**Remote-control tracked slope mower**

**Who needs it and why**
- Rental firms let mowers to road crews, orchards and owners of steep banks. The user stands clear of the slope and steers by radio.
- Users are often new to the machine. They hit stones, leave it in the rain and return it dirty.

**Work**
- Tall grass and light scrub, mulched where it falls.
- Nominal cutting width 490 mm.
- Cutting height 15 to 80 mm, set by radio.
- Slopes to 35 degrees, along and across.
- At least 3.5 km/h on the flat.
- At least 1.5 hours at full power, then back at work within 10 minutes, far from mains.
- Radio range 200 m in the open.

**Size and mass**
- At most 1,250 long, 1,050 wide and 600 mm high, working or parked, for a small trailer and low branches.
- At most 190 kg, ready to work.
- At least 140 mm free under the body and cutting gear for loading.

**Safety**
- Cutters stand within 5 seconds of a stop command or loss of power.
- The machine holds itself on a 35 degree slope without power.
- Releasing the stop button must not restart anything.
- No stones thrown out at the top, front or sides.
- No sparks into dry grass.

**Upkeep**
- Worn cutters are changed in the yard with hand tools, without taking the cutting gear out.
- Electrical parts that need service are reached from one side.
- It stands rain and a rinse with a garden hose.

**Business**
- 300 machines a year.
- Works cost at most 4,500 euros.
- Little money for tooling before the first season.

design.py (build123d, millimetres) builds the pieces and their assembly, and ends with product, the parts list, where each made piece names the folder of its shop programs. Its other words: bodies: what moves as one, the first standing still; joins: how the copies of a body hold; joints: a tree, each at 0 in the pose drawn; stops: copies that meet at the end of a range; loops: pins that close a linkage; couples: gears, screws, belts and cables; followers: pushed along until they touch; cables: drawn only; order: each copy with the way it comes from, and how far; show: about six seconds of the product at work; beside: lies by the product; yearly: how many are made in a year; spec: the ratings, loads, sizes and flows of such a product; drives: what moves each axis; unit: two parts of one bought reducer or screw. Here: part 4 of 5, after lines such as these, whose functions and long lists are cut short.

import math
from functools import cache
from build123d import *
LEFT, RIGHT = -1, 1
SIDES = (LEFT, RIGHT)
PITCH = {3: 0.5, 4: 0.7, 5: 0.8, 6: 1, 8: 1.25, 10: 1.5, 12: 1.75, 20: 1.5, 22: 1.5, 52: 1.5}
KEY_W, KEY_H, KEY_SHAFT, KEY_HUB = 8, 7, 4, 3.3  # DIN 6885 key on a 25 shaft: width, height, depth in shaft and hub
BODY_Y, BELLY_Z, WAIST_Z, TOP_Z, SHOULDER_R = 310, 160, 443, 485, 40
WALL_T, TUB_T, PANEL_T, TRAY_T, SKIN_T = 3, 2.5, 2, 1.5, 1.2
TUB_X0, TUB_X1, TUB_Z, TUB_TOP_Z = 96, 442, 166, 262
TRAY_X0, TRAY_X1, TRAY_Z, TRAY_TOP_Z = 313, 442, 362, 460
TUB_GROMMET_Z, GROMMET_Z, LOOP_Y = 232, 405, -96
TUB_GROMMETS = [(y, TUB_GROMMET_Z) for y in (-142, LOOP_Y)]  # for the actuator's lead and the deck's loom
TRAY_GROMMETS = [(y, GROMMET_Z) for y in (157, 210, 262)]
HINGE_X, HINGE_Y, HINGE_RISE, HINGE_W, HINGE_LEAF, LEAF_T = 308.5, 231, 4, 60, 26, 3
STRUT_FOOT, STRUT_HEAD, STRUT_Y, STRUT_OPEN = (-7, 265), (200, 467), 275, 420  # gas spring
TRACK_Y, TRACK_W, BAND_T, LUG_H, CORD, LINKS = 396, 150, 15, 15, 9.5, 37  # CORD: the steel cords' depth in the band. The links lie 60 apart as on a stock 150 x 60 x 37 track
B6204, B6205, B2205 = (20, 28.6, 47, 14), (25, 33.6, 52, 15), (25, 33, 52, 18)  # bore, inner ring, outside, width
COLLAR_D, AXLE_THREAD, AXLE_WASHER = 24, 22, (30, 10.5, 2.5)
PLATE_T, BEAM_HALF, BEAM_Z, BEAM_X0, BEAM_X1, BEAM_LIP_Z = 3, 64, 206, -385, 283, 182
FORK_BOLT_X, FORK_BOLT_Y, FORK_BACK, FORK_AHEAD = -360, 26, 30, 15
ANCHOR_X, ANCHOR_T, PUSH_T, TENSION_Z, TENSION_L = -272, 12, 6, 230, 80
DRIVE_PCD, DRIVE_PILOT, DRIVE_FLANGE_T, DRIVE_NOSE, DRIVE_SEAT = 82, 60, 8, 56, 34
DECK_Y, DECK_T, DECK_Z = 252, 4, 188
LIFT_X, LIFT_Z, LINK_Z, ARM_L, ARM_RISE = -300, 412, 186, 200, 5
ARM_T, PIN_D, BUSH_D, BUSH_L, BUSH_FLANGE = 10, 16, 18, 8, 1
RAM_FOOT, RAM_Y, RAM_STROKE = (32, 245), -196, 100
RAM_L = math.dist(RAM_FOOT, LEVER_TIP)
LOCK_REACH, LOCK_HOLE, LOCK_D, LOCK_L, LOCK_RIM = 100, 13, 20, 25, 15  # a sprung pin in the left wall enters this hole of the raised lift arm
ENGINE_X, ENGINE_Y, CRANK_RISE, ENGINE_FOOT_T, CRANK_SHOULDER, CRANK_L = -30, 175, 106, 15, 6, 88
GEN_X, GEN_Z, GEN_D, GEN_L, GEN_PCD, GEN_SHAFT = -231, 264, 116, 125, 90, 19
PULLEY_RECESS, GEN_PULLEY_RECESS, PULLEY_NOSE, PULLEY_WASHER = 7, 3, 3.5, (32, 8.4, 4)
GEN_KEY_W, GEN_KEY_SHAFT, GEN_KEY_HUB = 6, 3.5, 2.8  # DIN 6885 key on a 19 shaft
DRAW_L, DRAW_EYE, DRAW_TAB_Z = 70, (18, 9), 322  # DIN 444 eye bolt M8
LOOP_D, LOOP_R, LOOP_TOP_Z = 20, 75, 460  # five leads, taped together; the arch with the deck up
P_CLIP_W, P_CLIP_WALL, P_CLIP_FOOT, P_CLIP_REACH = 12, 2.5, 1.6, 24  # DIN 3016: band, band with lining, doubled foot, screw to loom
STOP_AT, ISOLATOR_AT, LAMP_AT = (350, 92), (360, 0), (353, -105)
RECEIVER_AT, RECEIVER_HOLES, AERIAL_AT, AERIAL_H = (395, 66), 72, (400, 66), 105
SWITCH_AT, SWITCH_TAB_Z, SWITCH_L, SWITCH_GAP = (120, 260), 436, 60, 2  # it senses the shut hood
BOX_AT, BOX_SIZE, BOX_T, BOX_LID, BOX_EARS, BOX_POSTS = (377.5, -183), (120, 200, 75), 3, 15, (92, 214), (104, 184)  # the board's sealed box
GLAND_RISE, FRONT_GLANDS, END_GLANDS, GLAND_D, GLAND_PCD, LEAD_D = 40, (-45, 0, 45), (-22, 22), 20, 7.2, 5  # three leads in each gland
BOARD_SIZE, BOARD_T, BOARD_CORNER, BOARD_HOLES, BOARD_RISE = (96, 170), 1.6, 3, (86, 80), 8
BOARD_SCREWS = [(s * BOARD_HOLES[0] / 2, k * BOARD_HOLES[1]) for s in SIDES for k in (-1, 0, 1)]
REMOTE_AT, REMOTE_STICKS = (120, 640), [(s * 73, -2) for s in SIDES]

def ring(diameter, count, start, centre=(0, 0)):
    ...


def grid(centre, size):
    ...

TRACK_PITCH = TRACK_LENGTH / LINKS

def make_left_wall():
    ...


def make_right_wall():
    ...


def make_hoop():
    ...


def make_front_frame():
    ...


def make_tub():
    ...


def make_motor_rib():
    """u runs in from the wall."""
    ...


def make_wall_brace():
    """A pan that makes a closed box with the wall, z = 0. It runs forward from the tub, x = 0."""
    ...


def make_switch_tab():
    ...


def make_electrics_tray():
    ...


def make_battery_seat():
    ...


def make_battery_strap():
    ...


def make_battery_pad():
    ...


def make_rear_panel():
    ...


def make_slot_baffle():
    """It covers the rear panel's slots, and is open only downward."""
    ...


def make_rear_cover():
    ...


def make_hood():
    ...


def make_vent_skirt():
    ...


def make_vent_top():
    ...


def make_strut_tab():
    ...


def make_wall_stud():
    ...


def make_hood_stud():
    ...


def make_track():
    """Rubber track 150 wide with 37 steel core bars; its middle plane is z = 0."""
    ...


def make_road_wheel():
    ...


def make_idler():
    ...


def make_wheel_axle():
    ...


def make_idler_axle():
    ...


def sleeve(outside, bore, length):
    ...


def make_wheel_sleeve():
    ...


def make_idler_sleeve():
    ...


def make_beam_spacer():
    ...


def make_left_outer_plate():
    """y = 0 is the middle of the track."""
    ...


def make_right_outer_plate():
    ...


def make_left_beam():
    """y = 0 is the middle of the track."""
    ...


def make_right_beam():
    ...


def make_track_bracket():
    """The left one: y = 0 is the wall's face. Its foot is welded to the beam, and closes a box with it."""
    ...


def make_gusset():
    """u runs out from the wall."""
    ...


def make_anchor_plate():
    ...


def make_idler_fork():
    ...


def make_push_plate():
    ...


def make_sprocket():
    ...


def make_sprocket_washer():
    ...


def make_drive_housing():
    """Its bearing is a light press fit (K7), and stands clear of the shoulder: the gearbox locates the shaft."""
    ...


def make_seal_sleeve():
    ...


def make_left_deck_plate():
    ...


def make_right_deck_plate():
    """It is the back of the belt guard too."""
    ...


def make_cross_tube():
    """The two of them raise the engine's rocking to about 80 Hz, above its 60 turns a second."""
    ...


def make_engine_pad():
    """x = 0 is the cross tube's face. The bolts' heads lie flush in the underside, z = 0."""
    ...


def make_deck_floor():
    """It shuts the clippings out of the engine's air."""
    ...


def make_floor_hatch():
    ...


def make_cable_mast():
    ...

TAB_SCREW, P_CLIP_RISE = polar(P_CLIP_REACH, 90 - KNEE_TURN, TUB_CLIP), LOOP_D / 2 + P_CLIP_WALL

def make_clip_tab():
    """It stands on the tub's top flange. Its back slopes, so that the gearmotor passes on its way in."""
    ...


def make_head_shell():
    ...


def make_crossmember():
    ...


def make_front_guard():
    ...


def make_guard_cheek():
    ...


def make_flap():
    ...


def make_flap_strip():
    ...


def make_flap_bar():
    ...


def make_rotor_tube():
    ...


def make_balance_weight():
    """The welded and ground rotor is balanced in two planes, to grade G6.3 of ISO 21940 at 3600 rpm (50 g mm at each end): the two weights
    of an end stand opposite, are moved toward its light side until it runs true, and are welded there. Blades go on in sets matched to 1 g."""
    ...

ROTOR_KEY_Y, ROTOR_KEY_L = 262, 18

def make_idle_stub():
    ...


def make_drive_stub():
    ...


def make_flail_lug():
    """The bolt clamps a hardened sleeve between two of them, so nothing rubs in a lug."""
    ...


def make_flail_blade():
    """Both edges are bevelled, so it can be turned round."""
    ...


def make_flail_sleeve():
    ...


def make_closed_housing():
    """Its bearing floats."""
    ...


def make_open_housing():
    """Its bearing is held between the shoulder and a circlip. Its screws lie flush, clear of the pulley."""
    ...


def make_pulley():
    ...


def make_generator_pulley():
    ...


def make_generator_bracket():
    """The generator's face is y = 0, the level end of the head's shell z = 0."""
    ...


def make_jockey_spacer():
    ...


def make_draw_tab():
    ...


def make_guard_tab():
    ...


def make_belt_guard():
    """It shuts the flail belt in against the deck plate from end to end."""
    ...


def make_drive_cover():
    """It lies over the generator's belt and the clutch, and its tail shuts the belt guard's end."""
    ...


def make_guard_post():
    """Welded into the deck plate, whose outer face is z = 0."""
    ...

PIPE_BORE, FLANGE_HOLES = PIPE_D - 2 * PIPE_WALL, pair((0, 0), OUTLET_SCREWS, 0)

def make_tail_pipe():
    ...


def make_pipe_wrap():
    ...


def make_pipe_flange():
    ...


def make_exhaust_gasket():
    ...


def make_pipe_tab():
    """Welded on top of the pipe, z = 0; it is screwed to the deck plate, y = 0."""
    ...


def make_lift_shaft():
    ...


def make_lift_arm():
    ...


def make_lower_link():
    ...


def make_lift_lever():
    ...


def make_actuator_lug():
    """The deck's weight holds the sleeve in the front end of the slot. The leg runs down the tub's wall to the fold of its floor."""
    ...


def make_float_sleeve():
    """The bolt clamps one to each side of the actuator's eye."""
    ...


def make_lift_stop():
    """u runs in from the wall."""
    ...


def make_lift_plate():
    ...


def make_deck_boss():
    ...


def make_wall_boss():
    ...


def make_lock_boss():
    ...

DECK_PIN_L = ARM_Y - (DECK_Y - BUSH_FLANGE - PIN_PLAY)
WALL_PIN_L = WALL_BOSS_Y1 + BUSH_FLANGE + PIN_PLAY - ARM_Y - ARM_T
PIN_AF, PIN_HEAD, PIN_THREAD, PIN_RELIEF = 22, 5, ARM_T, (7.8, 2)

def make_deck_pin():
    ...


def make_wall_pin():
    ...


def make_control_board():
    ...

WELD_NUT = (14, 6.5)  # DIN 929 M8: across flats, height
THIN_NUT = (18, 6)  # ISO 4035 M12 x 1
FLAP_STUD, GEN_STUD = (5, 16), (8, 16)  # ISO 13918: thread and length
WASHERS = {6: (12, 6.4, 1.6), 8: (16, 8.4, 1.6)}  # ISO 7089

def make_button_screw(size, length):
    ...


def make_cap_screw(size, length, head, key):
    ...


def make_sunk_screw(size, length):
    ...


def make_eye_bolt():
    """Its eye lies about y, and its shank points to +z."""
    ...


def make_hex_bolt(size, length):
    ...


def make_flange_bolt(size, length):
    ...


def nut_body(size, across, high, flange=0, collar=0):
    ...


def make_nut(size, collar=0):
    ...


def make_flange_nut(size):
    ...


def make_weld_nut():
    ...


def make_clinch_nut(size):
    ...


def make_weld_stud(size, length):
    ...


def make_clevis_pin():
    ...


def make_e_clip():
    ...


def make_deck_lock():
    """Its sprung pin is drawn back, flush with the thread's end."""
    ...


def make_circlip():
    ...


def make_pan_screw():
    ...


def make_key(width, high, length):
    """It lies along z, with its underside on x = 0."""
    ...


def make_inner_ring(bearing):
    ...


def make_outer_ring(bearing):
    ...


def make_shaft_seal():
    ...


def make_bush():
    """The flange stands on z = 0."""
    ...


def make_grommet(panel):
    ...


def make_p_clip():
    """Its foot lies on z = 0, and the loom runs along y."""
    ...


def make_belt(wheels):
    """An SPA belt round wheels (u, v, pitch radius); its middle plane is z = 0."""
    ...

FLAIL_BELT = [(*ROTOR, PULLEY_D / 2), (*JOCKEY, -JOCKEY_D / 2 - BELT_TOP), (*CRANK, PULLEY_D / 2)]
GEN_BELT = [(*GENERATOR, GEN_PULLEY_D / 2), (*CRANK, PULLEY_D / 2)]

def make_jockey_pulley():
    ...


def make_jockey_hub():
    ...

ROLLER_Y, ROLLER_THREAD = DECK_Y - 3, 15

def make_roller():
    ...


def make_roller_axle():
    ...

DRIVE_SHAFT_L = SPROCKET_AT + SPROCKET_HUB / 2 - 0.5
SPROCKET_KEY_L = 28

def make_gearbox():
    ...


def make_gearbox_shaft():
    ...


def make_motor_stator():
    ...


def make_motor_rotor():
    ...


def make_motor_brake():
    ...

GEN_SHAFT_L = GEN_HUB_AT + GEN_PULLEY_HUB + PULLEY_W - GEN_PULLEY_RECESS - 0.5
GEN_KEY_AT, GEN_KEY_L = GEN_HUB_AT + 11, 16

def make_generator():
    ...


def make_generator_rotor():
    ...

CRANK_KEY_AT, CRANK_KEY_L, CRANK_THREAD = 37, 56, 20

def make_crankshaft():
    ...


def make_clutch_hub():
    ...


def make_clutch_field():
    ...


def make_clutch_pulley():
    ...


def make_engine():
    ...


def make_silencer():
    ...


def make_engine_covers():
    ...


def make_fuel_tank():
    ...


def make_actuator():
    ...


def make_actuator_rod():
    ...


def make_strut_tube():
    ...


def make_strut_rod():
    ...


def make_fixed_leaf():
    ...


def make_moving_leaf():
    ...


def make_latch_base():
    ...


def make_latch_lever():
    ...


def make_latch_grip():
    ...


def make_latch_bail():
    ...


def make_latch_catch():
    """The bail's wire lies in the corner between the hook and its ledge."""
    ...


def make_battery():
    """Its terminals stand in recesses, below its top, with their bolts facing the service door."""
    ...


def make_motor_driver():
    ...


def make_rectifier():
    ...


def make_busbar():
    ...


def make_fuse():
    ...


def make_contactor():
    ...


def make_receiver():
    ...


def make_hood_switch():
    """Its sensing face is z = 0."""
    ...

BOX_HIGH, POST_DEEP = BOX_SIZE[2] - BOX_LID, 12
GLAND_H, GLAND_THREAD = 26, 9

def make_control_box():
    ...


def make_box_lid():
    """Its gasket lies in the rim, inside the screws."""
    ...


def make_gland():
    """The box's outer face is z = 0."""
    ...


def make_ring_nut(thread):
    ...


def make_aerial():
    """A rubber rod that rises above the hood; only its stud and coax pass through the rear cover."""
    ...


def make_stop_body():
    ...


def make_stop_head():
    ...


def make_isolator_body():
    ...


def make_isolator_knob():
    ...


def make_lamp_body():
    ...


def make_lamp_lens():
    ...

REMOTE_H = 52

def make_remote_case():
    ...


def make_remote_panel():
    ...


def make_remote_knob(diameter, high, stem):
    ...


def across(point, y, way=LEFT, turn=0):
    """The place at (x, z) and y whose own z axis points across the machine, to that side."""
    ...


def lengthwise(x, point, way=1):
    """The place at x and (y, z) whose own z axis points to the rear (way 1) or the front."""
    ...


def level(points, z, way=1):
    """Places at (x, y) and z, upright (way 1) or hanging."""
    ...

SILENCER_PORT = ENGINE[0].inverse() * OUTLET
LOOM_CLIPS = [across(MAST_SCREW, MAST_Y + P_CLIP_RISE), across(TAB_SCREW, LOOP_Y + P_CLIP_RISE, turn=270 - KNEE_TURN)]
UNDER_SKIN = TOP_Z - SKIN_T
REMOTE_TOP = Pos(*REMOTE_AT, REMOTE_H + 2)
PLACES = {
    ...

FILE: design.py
    "Hood switch": level([SWITCH_AT], UNDER_SKIN - SWITCH_GAP),
    "Switch nut": level([SWITCH_AT], SWITCH_TAB_Z) + level([SWITCH_AT], SWITCH_TAB_Z - WALL_T, -1),
    "Tub grommet": [lengthwise(TUB_X0, point) for point in TUB_GROMMETS],
    "Tray grommet": [lengthwise(TRAY_X0, point) for point in TRAY_GROMMETS],
    "Clip tab": [across(TAB_SCREW, LOOP_Y + P_CLIP_RISE)],
    "Loom clip": LOOM_CLIPS,
    "Clip screw, thread lock": [clip * Pos(0, 0, P_CLIP_FOOT) for clip in LOOM_CLIPS],
    "Aerial": level([AERIAL_AT], TOP_Z),
    "Aerial nut": level([AERIAL_AT], UNDER_SKIN, -1),
    **dict.fromkeys(["Stop button", "Stop button head"], level([STOP_AT], TOP_Z)),
    **dict.fromkeys(["Isolator", "Isolator knob"], level([ISOLATOR_AT], TOP_Z)),
    **dict.fromkeys(["Warning lamp", "Lamp lens"], level([LAMP_AT], TOP_Z)),
    "Ring nut": level([STOP_AT, LAMP_AT], UNDER_SKIN, -1),
    "Isolator nut": level([ISOLATOR_AT], UNDER_SKIN, -1),

    "Transmitter": level([REMOTE_AT], 0),
    "Transmitter panel": level([REMOTE_AT], REMOTE_H),
    "Transmitter stick": [REMOTE_TOP * Pos(*point, 4) for point in REMOTE_STICKS],
    "Transmitter switch": [REMOTE_TOP * Pos(s * (28 + 21 * k), 45) for s in SIDES for k in range(3)],
    "Transmitter stop": [REMOTE_TOP * Pos(0, 46)],
    "Transmitter start button": [REMOTE_TOP * Pos(-36, -42)],
    "Transmitter selector": [REMOTE_TOP * Pos(0, -42)],
    "Transmitter off button": [REMOTE_TOP * Pos(36, -42)],
}


def placed(name, piece):
    return [place * piece for place in PLACES[name]]


if __name__ == "__main__":
    assembly = Compound(children=[
        *placed("Tub", make_tub()),  # Tub
        *placed("Left wall", make_left_wall()),  # Left wall
        *placed("Right wall", make_right_wall()),  # Right wall
        *placed("Hoop", make_hoop()),  # Hoop
        *placed("Electrics tray", make_electrics_tray()),  # Electrics tray
        *placed("Motor rib", make_motor_rib()),  # Motor rib
        *placed("Wall brace", make_wall_brace()),  # Wall brace
        *placed("Lift stop", make_lift_stop()),  # Lift stop
        *placed("Switch tab", make_switch_tab()),  # Switch tab
        *placed("Wall nut", make_clinch_nut(5)),  # Wall nut
        *placed("Hoop nut", make_clinch_nut(5)),  # Hoop nut
        *placed("Latch nut", make_clinch_nut(4)),  # Latch nut
        *placed("Floor nut", make_clinch_nut(5)),  # Floor nut
        *placed("Strap nut", make_clinch_nut(6)),  # Strap nut
        *placed("Tray nut", make_clinch_nut(4)),  # Tray nut
        *placed("Battery seat", make_battery_seat()),  # Battery seat
        *placed("Actuator lug", make_actuator_lug()),  # Actuator lug
        *placed("Wall boss", make_wall_boss()),  # Wall boss
        *placed("Lock boss", make_lock_boss()),  # Lock boss
        *placed("Deck lock", make_deck_lock()),  # Deck lock
        *placed("Front frame", make_front_frame()),  # Front frame
        *placed("Rear panel", make_rear_panel()),  # Rear panel
        *placed("Slot baffle", make_slot_baffle()),  # Slot baffle
        *placed("Rear cover", make_rear_cover()),  # Rear cover
        *placed("Frame screw", make_button_screw(5, 8)),  # Frame screw
        *placed("Panel clinch nut", make_clinch_nut(5)),  # Panel clinch nut
        *placed("Panel screw", make_button_screw(5, 8)),  # Panel screw
        *placed("Cover screw", make_button_screw(5, 8)),  # Cover screw
        *placed("Left beam", make_left_beam()),  # Left beam
        *placed("Right beam", make_right_beam()),  # Right beam
        *placed("Left outer plate", make_left_outer_plate()),  # Left outer plate
        *placed("Right outer plate", make_right_outer_plate()),  # Right outer plate
        *placed("Track bracket", make_track_bracket()),  # Track bracket
        *placed("Gusset", make_gusset()),  # Gusset
        *placed("Anchor plate", make_anchor_plate()),  # Anchor plate
        *placed("Weld nut", make_weld_nut()),  # Weld nut
        *placed("Bracket bolt", make_flange_bolt(8, 16)),  # Bracket bolt
        *placed("Beam spacer", make_beam_spacer()),  # Beam spacer
        *placed("Beam bolt", make_flange_bolt(8, 35)),  # Beam bolt
        *placed("Beam nut", make_weld_nut()),  # Beam nut
        *placed("Plate nut", make_clinch_nut(6)),  # Plate nut
        *placed("Plate screw", make_button_screw(6, 10)),  # Plate screw
        *placed("Idler fork", make_idler_fork()),  # Idler fork
        *placed("Push plate", make_push_plate()),  # Push plate
        *placed("Fork bolt", make_flange_bolt(8, 16)),  # Fork bolt
        *placed("Fork nut", make_flange_nut(8)),  # Fork nut
        *placed("Tension screw", make_hex_bolt(12, TENSION_L)),  # Tension screw
        *placed("Jam nut", make_nut(12)),  # Jam nut
        *placed("Road wheel", make_road_wheel()),  # Road wheel
        *placed("Wheel axle", make_wheel_axle()),  # Wheel axle
        *placed("Wheel sleeve", make_wheel_sleeve()),  # Wheel sleeve
        *placed("Idler", make_idler()),  # Idler
        *placed("Idler axle", make_idler_axle()),  # Idler axle
        *placed("Idler sleeve", make_idler_sleeve()),  # Idler sleeve
        *placed("Wheel bearing inner", make_inner_ring(B6204)),  # Wheel bearing inner
        *placed("Wheel bearing outer", make_outer_ring(B6204)),  # Wheel bearing outer
        *placed("Axle washer", sleeve(*AXLE_WASHER)),  # Axle washer
        *placed("Axle bolt", make_hex_bolt(10, 25)),  # Axle bolt
        *placed("Track", make_track()),  # Track
        *placed("Gearbox", make_gearbox()),  # Gearbox
        *placed("Gearbox shaft", make_gearbox_shaft()),  # Gearbox shaft
        *placed("Motor stator", make_motor_stator()),  # Motor stator
        *placed("Motor rotor", make_motor_rotor()),  # Motor rotor
        *placed("Motor brake", make_motor_brake()),  # Motor brake
        *placed("Drive housing", make_drive_housing()),  # Drive housing
        *placed("Drive bolt", make_flange_bolt(8, 25)),  # Drive bolt
        *placed("Drive bearing inner", make_inner_ring(B6205)),  # Drive bearing inner
        *placed("Drive bearing outer", make_outer_ring(B6205)),  # Drive bearing outer
        *placed("Shaft seal", make_shaft_seal()),  # Shaft seal
        *placed("Seal sleeve", make_seal_sleeve()),  # Seal sleeve
        *placed("Sprocket key", make_key(KEY_W, KEY_H, SPROCKET_KEY_L)),  # Sprocket key
        *placed("Sprocket", make_sprocket()),  # Sprocket
        *placed("Sprocket washer", make_sprocket_washer()),  # Sprocket washer
        *placed("Sprocket screw", make_cap_screw(10, 25, 16, 8)),  # Sprocket screw
        *placed("Lift shaft", make_lift_shaft()),  # Lift shaft
        *placed("Lift arm", make_lift_arm()),  # Lift arm
        *placed("Lower link", make_lower_link()),  # Lower link
        *placed("Lift lever", make_lift_lever()),  # Lift lever
        *placed("Lift plate", make_lift_plate()),  # Lift plate
        *placed("Lift plate screw", make_button_screw(6, 10)),  # Lift plate screw
        *placed("Shaft bush", make_bush()),  # Shaft bush
        *placed("Wall bush", make_bush()),  # Wall bush
        *placed("Deck bush", make_bush()),  # Deck bush
        *placed("Wall pin", make_wall_pin()),  # Wall pin
        *placed("Deck pin", make_deck_pin()),  # Deck pin
        *placed("Lift actuator", make_actuator()),  # Lift actuator
        *placed("Actuator rod", make_actuator_rod()),  # Actuator rod
        *placed("Clevis pin", make_clevis_pin()),  # Clevis pin
        *placed("Clevis clip", make_e_clip()),  # Clevis clip
        *placed("Float sleeve", make_float_sleeve()),  # Float sleeve
        *placed("Float bolt", make_flange_bolt(8, 70)),  # Float bolt
        *placed("Float nut", make_flange_nut(8)),  # Float nut
        *placed("Left deck plate", make_left_deck_plate()),  # Left deck plate
        *placed("Right deck plate", make_right_deck_plate()),  # Right deck plate
        *placed("Deck floor", make_deck_floor()),  # Deck floor
        *placed("Cross tube", make_cross_tube()),  # Cross tube
        *placed("Engine pad", make_engine_pad()),  # Engine pad

        *placed("Floor hatch", make_floor_hatch()),  # Floor hatch
        *placed("Hatch nut", make_clinch_nut(5)),  # Hatch nut
        *placed("Hatch screw", make_button_screw(5, 8)),  # Hatch screw
        *placed("Head shell", make_head_shell()),  # Head shell
        *placed("Crossmember", make_crossmember()),  # Crossmember
        *placed("Deck boss", make_deck_boss()),  # Deck boss
        *placed("Front guard", make_front_guard()),  # Front guard
        *placed("Guard cheek", make_guard_cheek()),  # Guard cheek
        *placed("Cheek nut", make_clinch_nut(6)),  # Cheek nut
        *placed("Cheek bolt", make_flange_bolt(6, 10)),  # Cheek bolt
        *placed("Plug nut", make_clinch_nut(6)),  # Plug nut
        *placed("Plug screw", make_button_screw(6, 8)),  # Plug screw
        *placed("Cable mast", make_cable_mast()),  # Cable mast
        *placed("Mast nut", make_clinch_nut(5)),  # Mast nut
        *placed("Roller", make_roller()),  # Roller
        *placed("Roller axle", make_roller_axle()),  # Roller axle
        *placed("Roller bolt", make_flange_bolt(8, 16)),  # Roller bolt
        *placed("Flap", make_flap()),  # Flap
        *placed("Flap strip", make_flap_strip()),  # Flap strip
        *placed("Flap stud", make_weld_stud(*FLAP_STUD)),  # Flap stud
        *placed("Flap nut", make_nut(5, collar=1.5)),  # Flap nut
        *placed("Flap bar", make_flap_bar()),  # Flap bar
        *placed("Rotor tube", make_rotor_tube()),  # Rotor tube
        *placed("Idle stub", make_idle_stub()),  # Idle stub
        *placed("Drive stub", make_drive_stub()),  # Drive stub
        *placed("Flail lug", make_flail_lug()),  # Flail lug
        *placed("Balance weight", make_balance_weight()),  # Balance weight
        *placed("Flail sleeve", make_flail_sleeve()),  # Flail sleeve
        *placed("Flail blade", make_flail_blade()),  # Flail blade
        *placed("Flail bolt", make_hex_bolt(10, 30)),  # Flail bolt
        *placed("Flail nut", make_nut(10, collar=3)),  # Flail nut
        *placed("Rotor bearing inner", make_inner_ring(B2205)),  # Rotor bearing inner
        *placed("Rotor bearing outer", make_outer_ring(B2205)),  # Rotor bearing outer
        *placed("Closed housing", make_closed_housing()),  # Closed housing
        *placed("Open housing", make_open_housing()),  # Open housing
        *placed("Circlip", make_circlip()),  # Circlip
        *placed("Housing washer", sleeve(*WASHERS[8])),  # Housing washer
        *placed("Housing bolt", make_hex_bolt(8, 16)),  # Housing bolt
        *placed("Housing screw", make_sunk_screw(6, 12)),  # Housing screw
        *placed("Housing nut", make_weld_nut()),  # Housing nut
        *placed("Housing clinch nut", make_clinch_nut(6)),  # Housing clinch nut
        *placed("Engine", make_engine()),  # Engine
        *placed("Engine covers", make_engine_covers()),  # Engine covers
        *placed("Silencer", make_silencer()),  # Silencer
        *placed("Fuel tank", make_fuel_tank()),  # Fuel tank
        *placed("Crankshaft", make_crankshaft()),  # Crankshaft
        *placed("Engine bolt", make_sunk_screw(8, 30)),  # Engine bolt
        *placed("Engine nut", make_flange_nut(8)),  # Engine nut
        *placed("Generator", make_generator()),  # Generator
        *placed("Generator rotor", make_generator_rotor()),  # Generator rotor
        *placed("Generator bracket", make_generator_bracket()),  # Generator bracket
        *placed("Generator screw", make_button_screw(6, 16)),  # Generator screw
        *placed("Generator stud", make_weld_stud(*GEN_STUD)),  # Generator stud
        *placed("Generator nut", make_flange_nut(8)),  # Generator nut
        *placed("Stay bolt", make_flange_bolt(6, 12)),  # Stay bolt
        *placed("Stay nut", make_clinch_nut(6)),  # Stay nut
        *placed("Pulley", make_pulley()),  # Pulley
        *placed("Generator pulley", make_generator_pulley()),  # Generator pulley
        *placed("Rotor key", make_key(KEY_W, KEY_H, ROTOR_KEY_L)),  # Rotor key
        *placed("Crank key", make_key(KEY_W, KEY_H, CRANK_KEY_L)),  # Crank key
        *placed("Generator key", make_key(GEN_KEY_W, GEN_KEY_W, GEN_KEY_L)),  # Generator key
        *placed("Pulley washer", sleeve(*PULLEY_WASHER)),  # Pulley washer
        *placed("Pulley bolt", make_hex_bolt(8, 16)),  # Pulley bolt
        *placed("Clutch hub", make_clutch_hub()),  # Clutch hub
        *placed("Clutch field", make_clutch_field()),  # Clutch field
        *placed("Clutch pulley", make_clutch_pulley()),  # Clutch pulley
        *placed("Clutch bolt", make_hex_bolt(8, 30)),  # Clutch bolt
        *placed("Torque bolt", make_flange_bolt(8, 45)),  # Torque bolt
        *placed("Torque nut", make_weld_nut()),  # Torque nut
        *placed("Jockey pulley", make_jockey_pulley()),  # Jockey pulley
        *placed("Jockey hub", make_jockey_hub()),  # Jockey hub
        *placed("Jockey spacer", make_jockey_spacer()),  # Jockey spacer
        *placed("Jockey bolt", make_hex_bolt(8, 55)),  # Jockey bolt
        *placed("Jockey nut", make_flange_nut(8)),  # Jockey nut
        *placed("Draw bolt", make_eye_bolt()),  # Draw bolt
        *placed("Draw tab", make_draw_tab()),  # Draw tab
        *placed("Draw nut", make_flange_nut(8)),  # Draw nut
        *placed("Flail belt", make_belt(FLAIL_BELT)),  # Flail belt
        *placed("Generator belt", make_belt(GEN_BELT)),  # Generator belt
        *placed("Belt guard", make_belt_guard()),  # Belt guard
        *placed("Guard post", make_guard_post()),  # Guard post
        *placed("Guard tab", make_guard_tab()),  # Guard tab
        *placed("Drive cover", make_drive_cover()),  # Drive cover
        *placed("Guard screw", make_button_screw(5, 10)),  # Guard screw
        *placed("Exhaust gasket", make_exhaust_gasket()),  # Exhaust gasket
        *placed("Pipe flange", make_pipe_flange()),  # Pipe flange
        *placed("Tail pipe", make_tail_pipe()),  # Tail pipe
        *placed("Pipe tab", make_pipe_tab()),  # Pipe tab
        *placed("Pipe wrap", make_pipe_wrap()),  # Pipe wrap
        *placed("Flange screw", make_hex_bolt(5, 12)),  # Flange screw
        *placed("Pipe bolt", make_flange_bolt(6, 10)),  # Pipe bolt
        *placed("Pipe nut", make_clinch_nut(6)),  # Pipe nut
        *placed("Hood", make_hood()),  # Hood
        *placed("Vent skirt", make_vent_skirt()),  # Vent skirt
        *placed("Vent top", make_vent_top()),  # Vent top
        *placed("Strut tab", make_strut_tab()),  # Strut tab
        *placed("Wall stud", make_wall_stud()),  # Wall stud
        *placed("Hood stud", make_hood_stud()),  # Hood stud
        *placed("Stud screw", make_button_screw(6, 10)),  # Stud screw
        *placed("Stud clip", make_e_clip()),  # Stud clip
        *placed("Gas spring tube", make_strut_tube()),  # Gas spring tube
        *placed("Gas spring rod", make_strut_rod()),  # Gas spring rod
        *placed("Fixed leaf", make_fixed_leaf()),  # Fixed leaf
        *placed("Moving leaf", make_moving_leaf()),  # Moving leaf
        *placed("Cover hinge screw", make_button_screw(4, 8)),  # Cover hinge screw
        *placed("Hood hinge screw", make_button_screw(4, 8)),  # Hood hinge screw
        *placed("Cover nut", make_clinch_nut(4)),  # Cover nut
        *placed("Hood nut", make_clinch_nut(4)),  # Hood nut
        *placed("Latch base", make_latch_base()),  # Latch base
        *placed("Latch lever", make_latch_lever()),  # Latch lever
        *placed("Latch grip", make_latch_grip()),  # Latch grip
        *placed("Latch bail", make_latch_bail()),  # Latch bail
        *placed("Latch catch", make_latch_catch()),  # Latch catch
        *placed("Latch screw", make_button_screw(4, 8)),  # Latch screw
        *placed("Catch screw", make_button_screw(4, 8)),  # Catch screw
        *placed("Battery", make_battery()),  # Battery
        *placed("Battery pad", make_battery_pad()),  # Battery pad
        *placed("Battery strap", make_battery_strap()),  # Battery strap
        *placed("Strap screw", make_button_screw(6, 10)),  # Strap screw
        *placed("Motor driver", make_motor_driver()),  # Motor driver
        *placed("Rectifier", make_rectifier()),  # Rectifier
        *placed("Busbar", make_busbar()),  # Busbar
        *placed("Floor screw", make_button_screw(5, 8)),  # Floor screw
        *placed("Main fuse", make_fuse()),  # Main fuse
        *placed("Charge fuse", make_fuse()),  # Charge fuse
        *placed("Contactor", make_contactor()),  # Contactor
        *placed("Receiver", make_receiver()),  # Receiver
        *placed("Tray screw", make_button_screw(4, 8)),  # Tray screw
        *placed("Control box", make_control_box()),  # Control box
        *placed("Box lid", make_box_lid()),  # Box lid
        *placed("Lid screw", make_button_screw(4, 25)),  # Lid screw
        *placed("Gland", make_gland()),  # Gland
        *placed("Gland nut", make_ring_nut(GLAND_D)),  # Gland nut
        *placed("Control board", make_control_board()),  # Control board
        *placed("Board screw", make_pan_screw()),  # Board screw
        *placed("Hood switch", make_hood_switch()),  # Hood switch
        *placed("Switch nut", nut_body(12, *THIN_NUT)),  # Switch nut
        *placed("Tub grommet", make_grommet(TUB_T)),  # Tub grommet
        *placed("Tray grommet", make_grommet(TRAY_T)),  # Tray grommet
        *placed("Clip tab", make_clip_tab()),  # Clip tab
        *placed("Loom clip", make_p_clip()),  # Loom clip
        *placed("Clip screw, thread lock", make_button_screw(5, 8)),  # Clip screw, thread lock
        *placed("Aerial", make_aerial()),  # Aerial
        *placed("Aerial nut", make_ring_nut(12)),  # Aerial nut
        *placed("Stop button", make_stop_body()),  # Stop button
        *placed("Stop button head", make_stop_head()),  # Stop button head
        *placed("Isolator", make_isolator_body()),  # Isolator
        *placed("Isolator knob", make_isolator_knob()),  # Isolator knob
        *placed("Warning lamp", make_lamp_body()),  # Warning lamp
        *placed("Lamp lens", make_lamp_lens()),  # Lamp lens
        *placed("Ring nut", make_ring_nut(22)),  # Ring nut
        *placed("Isolator nut", make_ring_nut(52)),  # Isolator nut
        *placed("Transmitter", make_remote_case()),  # Transmitter
        *placed("Transmitter panel", make_remote_panel()),  # Transmitter panel
        *placed("Transmitter stick", make_remote_knob(30, 34, 12)),  # Transmitter stick
        *placed("Transmitter switch", make_remote_knob(13, 18, 3.6)),  # Transmitter switch
        *placed("Transmitter stop", make_remote_knob(25, 20, 24)),  # Transmitter stop
        *placed("Transmitter start button", make_remote_knob(17, 8, 13)),  # Transmitter start button
        *placed("Transmitter selector", make_remote_knob(21, 14, 13)),  # Transmitter selector
        *placed("Transmitter off button", make_remote_knob(17, 8, 13)),  # Transmitter off button
    ])


# ---------------------------------------------------------------- the product

PLACE = {f"{name}-{k + 1}": place for name, places in PLACES.items() for k, place in enumerate(places)}
SIDE_NAME = {LEFT: "left", RIGHT: "right"}
X, Y, Z = [1, 0, 0], [0, 1, 0], [0, 0, 1]
FRONT, BELOW = [-1, 0, 0], [0, 0, -1]


def every(*names):
    return [f"{name}-{k + 1}" for name in names for k in range(len(PLACES[name]))]


def on_side(s, *names):
    return [copy for copy in every(*names) if PLACE[copy].position.Y * s > 0]


def nearest(copy, name, count=1):
    """The copies of name that stand nearest to copy."""
    return sorted(every(name), key=lambda other: (PLACE[other].position - PLACE[copy].position).length)[:count]


def joined(name, to, how):
    return [[copy, *nearest(copy, to), how] for copy in every(name)]


def point(xz, y=0):
    return [xz[0], y, xz[1]]


def put(copies, way, travel):
    return [{"put": copies, "from": way, "travel": travel}]


def route(copies, *moves):
    """A step whose way in is these moves, from the place outward."""
    return [{"put": copies, "path": [list(move) for move in moves]}]


def fit(copies, travel, way=1):
    """Steps that bring copies in along their own z axes: from above (way 1) or from beneath (-1)."""
    ways = {}
    for copy in copies:
        ways.setdefault(tuple(round(way * c, 4) + 0 for c in Plane(PLACE[copy]).z_dir), []).append(copy)
    return [step for towards, some in ways.items() for step in put(some, list(towards), travel)]


def group(name, steps, **way_in):
    return [{"group": name, "steps": steps}, {"put": ["@" + name], **way_in}]


def first(*copies):
    return [{"put": list(copies)}]


BLACK, GREY, ORANGE, ZINC = "#1c1c1c paint", "#3a3a3a paint", "#f07a28 paint", "zinc steel"
S235, S355, DC01, C45, ALUMINIUM = "mild steel S235", "structural steel S355", "steel DC01", "steel C45", "aluminium 6061-T6"
WHEEL_BEARING, SHAFT_BEARING, BEARING_STEEL = "ball bearing 6204-2RS, 20 x 47 x 14", "ball bearing 6205-2RS, 25 x 52 x 15", "bearing steel 100Cr6"
ROTOR_BEARING, STAINLESS = "self-aligning ball bearing 2205-2RS, 25 x 52 x 18", "stainless steel 304"
GEARMOTOR = "brushless planetary gear motor 24 V, 750 W, 40 A, 3000 rpm, 25:1, shaft 25 x 106, with Hall sensors and 6 N m spring brake"
PETROL_ENGINE = "single-cylinder petrol engine 224 cc, 4.8 kW at 3600 rpm, shaft 25 x 88, 24 V electric start, 3.9 L tank, silencer with spark arrester"
CLUTCH = "electromagnetic blade clutch and brake 24 V, 40 W, 60 N m, brake 5 N m, bore 25, with SPA pulley 100"
JOCKEY_WHEEL = "flat back idler pulley 70 x 20, on a sealed ball bearing with 8 mm bore"
GROUND_ROLLER = "steel roller 50 x 1.5 x 498, sealed ball bearings, 12 mm axle tapped M8, 1600 N, zinc plated"
DYNAMO = "permanent-magnet generator 28 V, 1500 W at 4500 rpm, three-phase"
ACTUATOR = f"electric linear actuator 24 V, 1500 N, 6 mm/s, stroke {RAM_STROKE}, {RAM_L:.0f} between the eyes, self-locking, with end switches"
GAS_SPRING = "gas spring with eyes 8/18, stroke 160, length 420, 150 N"
HINGE = "surface hinge 60 x 52 x 3, black, 2 screws a leaf"
LATCH = "adjustable toggle latch with red grip, zinc steel, 1600 N"
STOP = "emergency stop button 22 mm, 36 mm head, twist release, 2 NC, 10 A"
ISOLATOR = "rotary battery isolator switch 52 mm, 48 V, 200 A"
LAMP = "amber LED warning lamp 22 mm, 24 V, 1 W"
TRANSMITTER = "radio transmitter 2.4 GHz, 200 m, two sticks, with display and its own battery"


def thread(size, start, end, male=False, at=(0, 0)):
    return {"male": male, "d": size, "pitch": PITCH[size], "from": [*at, start], "to": [*at, end]}


def made(material, finish, *names, **more):
    return {name: {"folder": name.lower().replace(" ", "_"), "material": material, "finish": finish, **more} for name in names}


def standard(title, *names, **more):
    return {name: {"bought": title, **more} for name in names}


def bought(title, material, finish, grams, *names, **more):
    return standard(title, *names, material=material, finish=finish, grams=grams, **more)


def flange_bolt(size, length, grams, *names, finish=ZINC):
    return bought(f"hex flange bolt M{size} x {length}, class 8.8, {'black' if finish == DARK else 'zinc plated'}, DIN 6921", "steel, class 8.8", finish, grams, *names, threads=[thread(size, -1, -length, True)])


def flange_nut(size, grams, *names):
    return bought(f"serrated locking flange nut M{size}, class 8, zinc plated, DIN 6923", "steel, class 8", ZINC, grams, *names, threads=[thread(size, 0, size)])


def weld_stud(size, length, grams, name):
    return bought(f"weld stud M{size} x {length}, ISO 13918 PT, steel 4.8, copper plated", S235, "copper plated steel", grams, name, threads=[thread(size, 2, length, True)])


DARK = "blackened steel"
PIECES = {
    **made(S355, BLACK, "Tub", "Left wall", "Right wall", "Motor rib", "Left beam", "Right beam", "Lift shaft", "Flap bar"),
    **made(S235, BLACK, "Hoop", "Actuator lug", "Wall boss", "Track bracket", "Gusset", "Left deck plate", "Right deck plate", "Head shell", "Deck boss",
           "Guard post", "Lift lever", "Generator bracket", "Battery strap", "Rotor tube", "Idle stub", "Drive stub", "Flail lug", "Balance weight",
           "Wall brace", "Lift stop", "Switch tab", "Cross tube", "Engine pad", "Draw tab"),
    **made(S235, BLACK, "Guard tab", threads=[thread(5, 0, -DECK_T)]),
    **made(S235, BLACK, "Lock boss", threads=[thread(LOCK_D, 0, LOCK_L)]),
    **made(S235, BLACK, "Anchor plate", threads=[thread(12, 0, ANCHOR_T, at=(0, TENSION_Z - BEAM_Z))]),
    **made(S235, BLACK, "Lift arm", threads=[thread(10, -ARM_T / 2, ARM_T / 2, at=(ARM_L, 0))]),
    **made(S235, BLACK, "Lower link", threads=[thread(10, -ARM_T / 2, ARM_T / 2, at=(x, 0)) for x in (0, ARM_L)]),
    **made(S235, GREY, "Left outer plate", "Right outer plate", "Idler fork", "Push plate", "Crossmember", "Guard cheek"),
    **made(S355, GREY, "Sprocket washer"),
    **made(DC01, BLACK, "Slot baffle", "Electrics tray", "Battery seat", "Front frame", "Rear panel", "Belt guard", "Drive cover", "Cable mast", "Deck floor", "Floor hatch"),
    **made(DC01, GREY, "Rear cover", "Front guard"),
    **made(DC01, ORANGE, "Hood", "Vent skirt", "Vent top", "Strut tab"),
    **made(DC01, ZINC, "Flap strip"),
    **made(S235, ZINC, "Lift plate", "Wheel sleeve", "Idler sleeve", "Beam spacer", "Jockey spacer", "Float sleeve"),
    **made(STAINLESS, "stainless steel", "Tail pipe", "Pipe flange", "Pipe tab"),
    **made(C45, ZINC, "Wall stud", "Hood stud"),
    **made(C45, ZINC, "Deck pin", threads=[thread(10, -DECK_PIN_L - PIN_RELIEF[1], -DECK_PIN_L - PIN_THREAD, True)]),
    **made(C45, ZINC, "Wall pin", threads=[thread(10, -WALL_PIN_L - PIN_RELIEF[1], -WALL_PIN_L - PIN_THREAD, True)]),
    **made(C45, DARK, "Wheel axle", "Idler axle", "Seal sleeve", "Flail sleeve"),
    **made("alloy steel 42CrMo4", DARK, "Flail blade"),
    **made(ALUMINIUM, BLACK, "Drive housing", "Closed housing", "Open housing"),
    **made(ALUMINIUM, "aluminium", "Pulley", "Generator pulley"),
    **made("ductile iron", GREY, "Sprocket"),
    **made("PA6-GF30", "#d9662a plastic", "Road wheel"),
    **made("PA6-GF30", "black plastic", "Idler"),
    **made("rubber NR", "#3a3a3a rubber", "Flap"),
    **made("foam", "black rubber", "Battery pad"),
    **made("FR4", "green plastic", "Control board"),
    **made(S235, BLACK, "Clip tab", threads=[thread(5, 0, -DECK_T)]),

    **standard("ISO7380 M4x8", "Tray screw", "Latch screw", "Catch screw"),
    **standard("ISO7380 M4x8", "Cover hinge screw", "Hood hinge screw", finish=DARK),
    **standard("ISO7380 M4x25", "Lid screw"),
    **standard("ISO7380 M5x8", "Floor screw", "Hatch screw", "Clip screw, thread lock"),
    **standard("ISO7380 M5x8", "Frame screw", "Panel screw", "Cover screw", finish=DARK),
    **standard("ISO7380 M5x10", "Guard screw"),
    **standard("ISO7380 M6x8", "Plug screw", finish=DARK),
    **standard("ISO7380 M6x10", "Plate screw", "Lift plate screw", "Strap screw", "Stud screw", finish=DARK),
    **standard("ISO7380 M6x16", "Generator screw"),
    **standard("ISO10642 M6x12", "Housing screw"),
    **standard("ISO10642 M8x30", "Engine bolt"),
    **standard("ISO7045 M3x6", "Board screw"),
    **standard("ISO4017 M5x12", "Flange screw", finish="stainless steel"),
    **standard("ISO4017 M8x16", "Housing bolt", finish=DARK),
    **standard("ISO4017 M8x16", "Pulley bolt"),
    **standard("ISO4017 M8x30", "Clutch bolt"),
    **standard("ISO4017 M8x55", "Jockey bolt"),
    **standard("ISO4017 M10x25", "Axle bolt", finish=DARK),
    **standard("ISO4017 M10x30", "Flail bolt"),
    **standard(f"ISO4017 M12x{TENSION_L}", "Tension screw", finish=DARK),
    **standard("ISO4762 M10x25", "Sprocket screw", finish=DARK),
    **standard("ISO7040 M5", "Flap nut"),
    **standard("ISO4032 M12", "Jam nut", finish=DARK),
    **standard("ISO7040 M10", "Flail nut"),
    **standard("ISO4035 M12x1", "Switch nut"),
    **standard("ISO7089 M8", "Housing washer", finish=DARK),
    **standard("DIN6799 6", "Clevis clip", "Stud clip"),
    **standard("CLINCH M4", "Cover nut", "Hood nut", "Latch nut", "Tray nut"),
    **standard("CLINCH M5", "Panel clinch nut", "Wall nut", "Hoop nut", "Floor nut", "Hatch nut", "Mast nut"),
    **standard("CLINCH M6", "Plate nut", "Strap nut", "Cheek nut", "Plug nut", "Housing clinch nut", "Pipe nut", "Stay nut"),
    **bought(WHEEL_BEARING, BEARING_STEEL, "steel", 30, "Wheel bearing inner"),
    **bought(WHEEL_BEARING, BEARING_STEEL, "steel", 76, "Wheel bearing outer"),
    **bought(SHAFT_BEARING, BEARING_STEEL, "steel", 40, "Drive bearing inner"),
    **bought(SHAFT_BEARING, BEARING_STEEL, "steel", 88, "Drive bearing outer"),
    **bought(ROTOR_BEARING, BEARING_STEEL, "steel", 52, "Rotor bearing inner"),
    **bought(ROTOR_BEARING, BEARING_STEEL, "steel", 108, "Rotor bearing outer"),
    **bought("bore circlip DIN 472 52 x 2, groove 55 x 2.15", "spring steel", DARK, 8.8, "Circlip", flexible=True),
    **flange_bolt(6, 10, 7, "Cheek bolt", "Pipe bolt", finish=DARK),
    **flange_bolt(6, 12, 7, "Stay bolt"),
    **flange_bolt(8, 16, 15, "Bracket bolt", "Fork bolt", "Roller bolt", finish=DARK),
    **flange_bolt(8, 25, 19, "Drive bolt", finish=DARK),
    **flange_bolt(8, 35, 23, "Beam bolt"),
    **flange_bolt(8, 70, 36, "Float bolt"),
    **flange_bolt(8, 45, 27, "Torque bolt"),
    **flange_nut(8, 8, "Fork nut", "Engine nut", "Generator nut", "Jockey nut", "Draw nut", "Float nut"),
    **bought("hexagon weld nut M8, DIN 929", S235, BLACK, 5, "Weld nut", "Beam nut", "Housing nut", "Torque nut", threads=[thread(8, 0, WELD_NUT[1])]),
    **weld_stud(*FLAP_STUD, 2, "Flap stud"),
    **weld_stud(*GEN_STUD, 7, "Generator stud"),
    **bought(f"eye bolt M8 x {DRAW_L}, DIN 444 form LB, class 4.6, zinc plated", "steel", ZINC, 36, "Draw bolt", threads=[thread(8, 14, DRAW_L, True)]),
    **bought("large washer M10, 30 x 2.5, ISO 7093", "steel", DARK, 12, "Axle washer"),
    **bought("hardened shaft end washer M8, 32 x 4, 300 HV", "steel", ZINC, 23, "Pulley washer"),
    **bought("grooved clevis pin 8 x 35 for a DIN 6799 clip, zinc plated", "steel", ZINC, 17, "Clevis pin"),
    **bought(f"indexing plunger with rest position, M20 x 1.5 x {LOCK_L}, steel pin 10, travel 12", "steel", DARK, 150, "Deck lock", threads=[thread(LOCK_D, 0, -LOCK_L, True)]),
    **bought(f"sunk key 8 x 7 x {SPROCKET_KEY_L}, DIN 6885 form A", C45, "steel", 12, "Sprocket key"),
    **bought(f"sunk key 8 x 7 x {ROTOR_KEY_L}, DIN 6885 form A", C45, "steel", 7, "Rotor key"),
    **bought(f"sunk key 8 x 7 x {CRANK_KEY_L}, DIN 6885 form A", C45, "steel", 17, "Crank key"),
    **bought(f"sunk key 6 x 6 x {GEN_KEY_L}, DIN 6885 form A", C45, "steel", 4, "Generator key"),
    **bought("flanged plain bush 16 x 18 x 8, flange 24, plastic", "filled pa6 with solid lubricant", "dark grey plastic", 1, "Shaft bush", "Wall bush", "Deck bush"),
    **bought("rotary shaft seal 32 x 52 x 7, type AS, nbr", "rubber", "black rubber", 19, "Shaft seal"),
    **bought("open cable grommet, hole 35, bore 28, for 2.5 mm sheet", "rubber", "black rubber", 5, "Tub grommet"),
    **bought("open cable grommet, hole 35, bore 28, for 1.5 mm sheet", "rubber", "black rubber", 5, "Tray grommet"),
    **bought(f"rubber-lined cable P-clip {LOOP_D} x {P_CLIP_W}, for M5, DIN 3016, zinc plated", "steel", ZINC, 10, "Loom clip"),
    **bought(f"rubber track {TRACK_W} x {TRACK_PITCH:.0f} x {LINKS}, with steel cords and core bars", "rubber", "#383838 rubber", 9000, "Track"),
    **bought("V-belt SPA 1182, 13 x 10, aramid cord, for a back idler", "rubber", "black rubber", 140, "Flail belt"),
    **bought("V-belt XPA 690, 13 x 10", "rubber", "black rubber", 80, "Generator belt"),
    **bought("exhaust gasket, bore 20, two holes 40 apart, 1 thick", "graphite on steel", "grey paint", 3, "Exhaust gasket"),
    **bought("exhaust wrap, basalt fibre tape 25 x 1.5, 980 C, with stainless ties", "fabric", "#6b5a3c paint", 40, "Pipe wrap"),

    **bought(GEARMOTOR, "steel", BLACK, 2300, "Gearbox", threads=[thread(8, 0, -20, at=at) for at in ring(DRIVE_PCD, 4, 45)]),
    **bought(GEARMOTOR, "steel", "steel", 900, "Gearbox shaft", threads=[thread(10, DRIVE_SHAFT_L, DRIVE_SHAFT_L - 24)]),
    **bought(GEARMOTOR, "aluminium, iron and copper", BLACK, 2400, "Motor stator"),
    **bought(GEARMOTOR, "steel", "steel", 900, "Motor rotor"),
    **bought(GEARMOTOR, "steel", BLACK, 800, "Motor brake"),
    **bought(PETROL_ENGINE, "cast aluminium", "aluminium", 11500, "Engine"),
    **bought(PETROL_ENGINE, "pressed steel", BLACK, 2100, "Engine covers"),
    **bought(PETROL_ENGINE, "pressed steel", DARK, 900, "Silencer",
             threads=[{**thread(5, 0, 0), "from": list((SILENCER_PORT * Pos(*hole)).position), "to": list((SILENCER_PORT * Pos(*hole, -10)).position)} for hole in FLANGE_HOLES]),
    **bought(PETROL_ENGINE, "pressed steel", BLACK, 900, "Fuel tank"),
    **bought(PETROL_ENGINE, "forged steel", "steel", 700, "Crankshaft", threads=[thread(8, CRANK_L, CRANK_L - CRANK_THREAD)]),
    **bought(CLUTCH, "steel and copper", ZINC, 1200, "Clutch field"),
    **bought(CLUTCH, "steel", ZINC, 900, "Clutch hub", "Clutch pulley"),
    **bought(JOCKEY_WHEEL, "steel", ZINC, 170, "Jockey pulley"),
    **bought(JOCKEY_WHEEL, "steel", "steel", 25, "Jockey hub"),
    **bought(GROUND_ROLLER, "steel", ZINC, 1000, "Roller"),
    **bought(GROUND_ROLLER, "steel", ZINC, 440, "Roller axle", threads=[thread(8, s * DECK_Y, s * (DECK_Y - ROLLER_THREAD)) for s in SIDES]),
    **bought(DYNAMO, "aluminium, iron and copper", "aluminium", 2900, "Generator", threads=[thread(6, 0, -14, at=at) for at in ring(GEN_PCD, 4, 45)]),
    **bought(DYNAMO, "steel", "steel", 1400, "Generator rotor", threads=[thread(8, GEN_SHAFT_L, GEN_SHAFT_L - 19)]),
    **bought(ACTUATOR, "aluminium and zinc", "aluminium", 850, "Lift actuator"),
    **bought(ACTUATOR, "stainless steel", "chrome", 350, "Actuator rod"),
    **bought(GAS_SPRING, S235, BLACK, 140, "Gas spring tube"),
    **bought(GAS_SPRING, "steel C35", "chrome", 100, "Gas spring rod"),
    **bought(HINGE, "zinc", BLACK, 35, "Fixed leaf", "Moving leaf"),
    **bought(LATCH, "zinc steel", ZINC, 30, "Latch base", "Latch lever"),
    **bought(LATCH, "zinc steel", ZINC, 20, "Latch bail"),
    **bought(LATCH, "PVC", "#d8232e plastic", 4, "Latch grip"),
    **bought("catch plate for toggle latch, 26 wide, zinc steel, 1600 N", "zinc steel", ZINC, 12, "Latch catch"),

    **bought("sealed lead battery 12 V, 20 Ah, 181 x 77 x 167, with recessed M5 terminals", "lead and ABS", "black plastic", 5900, "Battery"),
    **bought("brushless motor driver 24 V, 40 A, 80 A peak, with Hall inputs, ready and speed outputs, potted to IP65", "aluminium", "aluminium", 650, "Motor driver"),
    **bought("three-phase rectifier and charge regulator 28 V, 60 A", "aluminium", "aluminium", 600, "Rectifier"),
    **bought("two-pole busbar block 150 A, with cover", "PA6 and copper", "black plastic", 180, "Busbar"),
    **bought("bolt-down fuse 100 A, 32 V, in its sealed holder, IP66", "PA6 and copper", "black plastic", 70, "Main fuse"),
    **bought("bolt-down fuse 70 A, 32 V, in its sealed holder, IP66", "PA6 and copper", "black plastic", 70, "Charge fuse"),
    **bought("sealed dc contactor 200 A, coil 24 V, 4 W, IP67", "PA6 and copper", "black plastic", 300, "Contactor"),
    **bought("radio receiver 2.4 GHz, 5 V, serial output with fail-safe, potted to IP67", "ABS", "black plastic", 45, "Receiver"),
    **bought("polycarbonate enclosure 200 x 120 x 60 with mounting ears, IP66 under its lid", "PC", "light grey plastic", 300, "Control box",
             threads=[thread(3, BOARD_RISE, 2, at=at) for at in BOARD_SCREWS] + [thread(4, BOX_HIGH, BOX_HIGH - POST_DEEP, at=at) for at in grid((0, 0), BOX_POSTS)]),
    **bought("enclosure lid 200 x 120 x 15 with foamed-in gasket", "PC", "light grey plastic", 110, "Box lid"),
    **bought("cable gland M20 x 1.5 with an insert for three 5 mm leads, IP68", "PA6", "black plastic", 12, "Gland", threads=[thread(GLAND_D, 0, -GLAND_THREAD, True)]),
    **bought("gland locknut M20 x 1.5", "PA6", "black plastic", 3, "Gland nut", threads=[thread(GLAND_D, 0, 6)]),
    **bought("inductive proximity switch M12 x 1, range 4 mm, 24 V, PNP, 200 mA, IP67", "brass", "nickel", 30, "Hood switch", threads=[{**thread(12, 0, -SWITCH_L, True), "pitch": 1}]),
    **bought(f"flexible rod aerial 2.4 GHz, {AERIAL_H} high, stud M12, IP67", "rubber", "black rubber", 35, "Aerial", threads=[thread(12, 0, -14, True)]),
    **bought("panel nut M12", "brass", "nickel", 8, "Aerial nut", threads=[thread(12, 0, 6)]),
    **bought(STOP, "PA6", "black plastic", 42, "Stop button", threads=[thread(22, 0, -14, True)]),
    **bought(STOP, "PA6", "#e0283a plastic", 10, "Stop button head"),
    **bought(ISOLATOR, "PA6 and copper", "black plastic", 190, "Isolator", threads=[thread(52, 0, -14, True)]),
    **bought(ISOLATOR, "PA6", "#e0283a plastic", 40, "Isolator knob"),
    **bought(LAMP, "PA6", "black plastic", 18, "Warning lamp", threads=[thread(22, 0, -14, True)]),
    **bought(LAMP, "PC", "#d2500f plastic", 6, "Lamp lens"),
    **bought("panel ring nut M22 x 1.5", "PA6", "black plastic", 3, "Ring nut", threads=[thread(22, 0, 6)]),
    **bought("panel ring nut M52 x 1.5", "PA6", "black plastic", 6, "Isolator nut", threads=[thread(52, 0, 6)]),
    **bought(TRANSMITTER, "PC-ABS", "#f08a1e plastic", 850, "Transmitter"),
    **bought(TRANSMITTER, "PC-ABS", "#1d3444 plastic", 90, "Transmitter panel"),
    **bought(TRANSMITTER, "rubber", "black rubber", 12, "Transmitter stick"),
    **bought(TRANSMITTER, "brass", "chrome", 4, "Transmitter switch"),
    **bought(TRANSMITTER, "PA6", "#e0283a plastic", 5, "Transmitter stop", "Transmitter off button"),
    **bought(TRANSMITTER, "PA6", "#1f9a55 plastic", 3, "Transmitter start button"),
    **bought(TRANSMITTER, "PA6", "light grey plastic", 4, "Transmitter selector"),
}

ROLLERS = {f"{SIDE_NAME[s]} {name} wheel": wheel for s in SIDES for name, wheel in zip(("front", "middle", "rear"), on_side(s, "Road wheel"))}
WHEEL_BODIES = {**ROLLERS, **{f"{SIDE_NAME[s]} idler": on_side(s, "Idler")[0] for s in SIDES}}
FLAIL_BODIES = {f"flail {k + 1}": [blade] for k, blade in enumerate(every("Flail blade"))}
MAST_CLIP_SET, TUB_CLIP_SET = map(list, zip(every("Loom clip"), every("Clip screw, thread lock")))
REMOTE = every(*[name for name in PLACES if name.startswith("Transmitter")])

BODIES = {
    "chassis": ["Tub-1"],  # with the stop button's head, the isolator's knob and the transmitter's controls, which move in their units
    **{f"{SIDE_NAME[s]} sprocket": on_side(s, "Gearbox shaft", "Sprocket", "Sprocket key", "Sprocket washer", "Sprocket screw", "Seal sleeve", "Drive bearing inner") for s in SIDES},
    **{f"{SIDE_NAME[s]} motor": on_side(s, "Motor rotor") for s in SIDES},
    **{name: [wheel, *nearest(wheel, "Wheel bearing outer", 2)] for name, wheel in WHEEL_BODIES.items()},
    **{f"{SIDE_NAME[s]} fork": on_side(s, "Idler fork", "Push plate", "Idler axle", "Idler sleeve")
       + [copy for name in ("Wheel bearing inner", "Axle washer", "Axle bolt") for copy in nearest(*on_side(s, "Idler"), name, 2)] for s in SIDES},
    **{f"{SIDE_NAME[s]} {name}": on_side(s, piece) for s in SIDES for name, piece in (("tensioner", "Tension screw"), ("jam nut", "Jam nut"))},
    "lift shaft": every("Lift shaft", "Lift arm", "Lift lever") + ["Deck pin-1", "Deck pin-3", "Clevis pin-1", "Clevis clip-1"],
    **{f"{SIDE_NAME[s]} link": on_side(s, "Lower link", "Wall pin") + on_side(s, "Deck pin")[1:] for s in SIDES},
    "actuator": every("Lift actuator", "Float sleeve", "Float bolt", "Float nut"),
    "actuator rod": every("Actuator rod"),
    "deck": every("Deck floor", "Cross tube", "Engine pad", "Floor hatch", "Hatch nut", "Hatch screw", "Left deck plate", "Right deck plate", "Head shell", "Crossmember",
                  "Deck boss", "Deck bush", "Front guard", "Guard cheek", "Cheek bolt", "Cheek nut", "Plug screw", "Plug nut",
                  "Flap", "Flap strip", "Flap stud", "Flap nut", "Flap bar", "Roller axle", "Roller bolt",
                  "Rotor bearing outer", "Closed housing", "Open housing", "Circlip", "Housing washer", "Housing bolt", "Housing nut", "Housing screw", "Housing clinch nut",
                  "Engine", "Engine covers", "Silencer", "Fuel tank", "Engine bolt", "Engine nut", "Generator", "Generator bracket", "Generator screw", "Generator stud", "Generator nut",
                  "Stay bolt", "Stay nut",
                  "Clutch field", "Torque bolt", "Torque nut", "Jockey hub", "Jockey spacer", "Jockey bolt", "Jockey nut", "Draw bolt", "Draw tab", "Draw nut",
                  "Flail belt", "Generator belt", "Belt guard", "Drive cover", "Guard post", "Guard tab", "Guard screw", "Cable mast", "Mast nut",
                  "Exhaust gasket", "Pipe flange", "Tail pipe", "Pipe tab", "Pipe wrap", "Flange screw", "Pipe bolt", "Pipe nut") + MAST_CLIP_SET,
    "crankshaft": every("Crankshaft", "Crank key", "Clutch hub", "Clutch pulley", "Clutch bolt") + ["Pulley-2", "Pulley washer-2"],
    "rotor": every("Rotor tube", "Idle stub", "Drive stub", "Flail lug", "Balance weight", "Flail sleeve", "Flail bolt", "Flail nut", "Rotor bearing inner", "Rotor key")
    + ["Pulley-1", "Pulley washer-1", "Pulley bolt-1"],
    "generator": ["Generator rotor-1", "Generator key-1", "Generator pulley-1", "Pulley washer-3", "Pulley bolt-2"],
    "jockey": every("Jockey pulley"),
    "roller": every("Roller"),
    **FLAIL_BODIES,
    "hood": every("Hood", "Vent skirt", "Vent top", "Strut tab", "Moving leaf", "Hood hinge screw", "Hood nut", "Latch catch", "Catch screw", "Hood stud") + ["Stud screw-2", "Stud clip-2"],
    "gas spring": every("Gas spring tube"),
    "gas spring rod": every("Gas spring rod"),
    **{f"{SIDE_NAME[s]} latch": on_side(s, "Latch lever", "Latch grip") for s in SIDES},
    **{f"{SIDE_NAME[s]} bail": on_side(s, "Latch bail") for s in SIDES},
}

CLINCHED = {  # what is pressed into each sheet before it is welded or fitted
    "Tub": every("Floor nut", "Strap nut"), "Hoop": every("Hoop nut", "Latch nut"), "Electrics tray": every("Tray nut"), "Deck floor": every("Hatch nut"),
    "Rear panel": every("Panel clinch nut"), "Rear cover": every("Cover nut"), "Hood": every("Hood nut"), "Cable mast": every("Mast nut"),
    **{f"{SIDE_NAME[s].title()} {sheet}": on_side(s, *nuts) for s in SIDES
       for sheet, nuts in (("wall", ["Wall nut"]), ("beam", ["Plate nut"]), ("deck plate", ["Cheek nut", "Plug nut", "Housing clinch nut", "Pipe nut", "Stay nut"]))},
}

JOINS = [
    *[[copy, wall, "weld"] for copy in every("Tub", "Hoop", "Electrics tray") for wall in every("Left wall", "Right wall")],
    *[[copy, "Tub-1", "weld"] for copy in every("Battery seat", "Actuator lug", "Motor rib", "Wall brace", "Clip tab")],
    *[[copy, f"{SIDE_NAME[s].title()} wall-1", "weld"] for s in SIDES for copy in on_side(s, "Wall boss", "Lock boss", "Motor rib", "Wall brace", "Lift stop", "Switch tab")],
    *[[copy, beam, "weld"] for s, beam in zip(SIDES, every("Left beam", "Right beam")) for copy in on_side(s, "Track bracket", "Gusset", "Anchor plate", "Beam nut")],
    *joined("Gusset", "Track bracket", "weld"), *joined("Weld nut", "Track bracket", "weld"), *joined("Push plate", "Idler fork", "weld"),
    *[[ring_, wheel, "press"] for wheel in WHEEL_BODIES.values() for ring_ in nearest(wheel, "Wheel bearing outer", 2)],
    *joined("Drive bearing outer", "Drive housing", "press"), *joined("Shaft seal", "Drive housing", "press"),
    *[[copy, "Lift shaft-1", "weld"] for copy in every("Lift arm", "Lift lever")],
    *joined("Shaft bush", "Lift plate", "press"), *joined("Wall bush", "Wall boss", "press"), *joined("Deck bush", "Deck boss", "press"),
    *[[copy, plate, "weld"] for s, plate in zip(SIDES, every("Left deck plate", "Right deck plate"))
      for copy in every("Deck floor", "Cross tube", "Head shell", "Crossmember", "Flap bar") + on_side(s, "Deck boss", "Housing nut", "Torque nut", "Guard post", "Guard tab", "Draw tab")],
    *[[copy, "Head shell-1", "weld"] for copy in ["Cross tube-1", *every("Crossmember", "Generator stud")]],
    *[[copy, "Deck floor-1", "weld"] for copy in every("Cross tube", "Engine pad", "Cable mast")],
    *joined("Engine pad", "Cross tube", "weld"), *joined("Cable mast", "Cross tube", "weld"),
    *[[copy, "Tail pipe-1", "weld"] for copy in every("Pipe flange", "Pipe tab")], ["Pipe wrap-1", "Tail pipe-1", "tie"],
    *[[copy, "Front guard-1", "weld"] for copy in every("Guard cheek", "Flap stud")],
    *[[copy, "Rotor tube-1", "weld"] for copy in every("Idle stub", "Drive stub", "Flail lug", "Balance weight")],
    ["Rotor bearing inner-1", "Idle stub-1", "press"], ["Rotor bearing inner-2", "Drive stub-1", "press"],
    *[[copy, "Hood-1", "weld"] for copy in every("Vent skirt", "Vent top", "Strut tab")], ["Vent top-1", "Vent skirt-1", "weld"],
    ["Slot baffle-1", "Rear panel-1", "weld"],
    *[[nut, f"{sheet}-1", "press"] for sheet, nuts in CLINCHED.items() for nut in nuts],
    *joined("Battery pad", "Battery strap", "glue"),
]


def hinge(name, on, at, axis=Y, moves=None, **more):
    return {"name": name, "type": "hinge", "on": on, "moves": moves or name, "at": list(at), "axis": axis, **more}


def slide(name, on, moves, start, end, travel, **more):
    """It runs out along the line from start to end."""
    return {"name": name, "type": "slide", "on": on, "moves": moves, "at": start, "axis": list((Vector(end) - Vector(start)).normalized()), "range": [0, travel], **more}


def tension_thread(s, name, on, travel, **more):
    """The tension screw or its jam nut: it screws back by travel."""
    name = f"{SIDE_NAME[s]} {name}"
    return {"name": name, "type": "screw", "on": on, "moves": name, "at": point((ANCHOR_X, TENSION_Z), s * TRACK_Y), "axis": X, "pitch": PITCH[12],
            "range": [0, 360 * travel / PITCH[12]], **more}


def turn_between(pivot, fixed, moving, length):
    """How far the point moving swings about pivot until it is that length from the point fixed."""
    a, b = math.dist(pivot, fixed), math.dist(pivot, moving)
    start, end = (math.acos((a * a + b * b - c * c) / (2 * a * b)) for c in (math.dist(fixed, moving), length))
    return math.degrees(end - start)


HINGE_PIN = (HINGE_X, TOP_Z + HINGE_RISE)
HOOD_OPEN = turn_between(HINGE_PIN, STRUT_FOOT, STRUT_HEAD, STRUT_OPEN)
LATCH_OPEN, BAIL_OPEN = 80, 200
UNLOCK, SLACKEN = 180, 360 * FORK_BACK / PITCH[12]
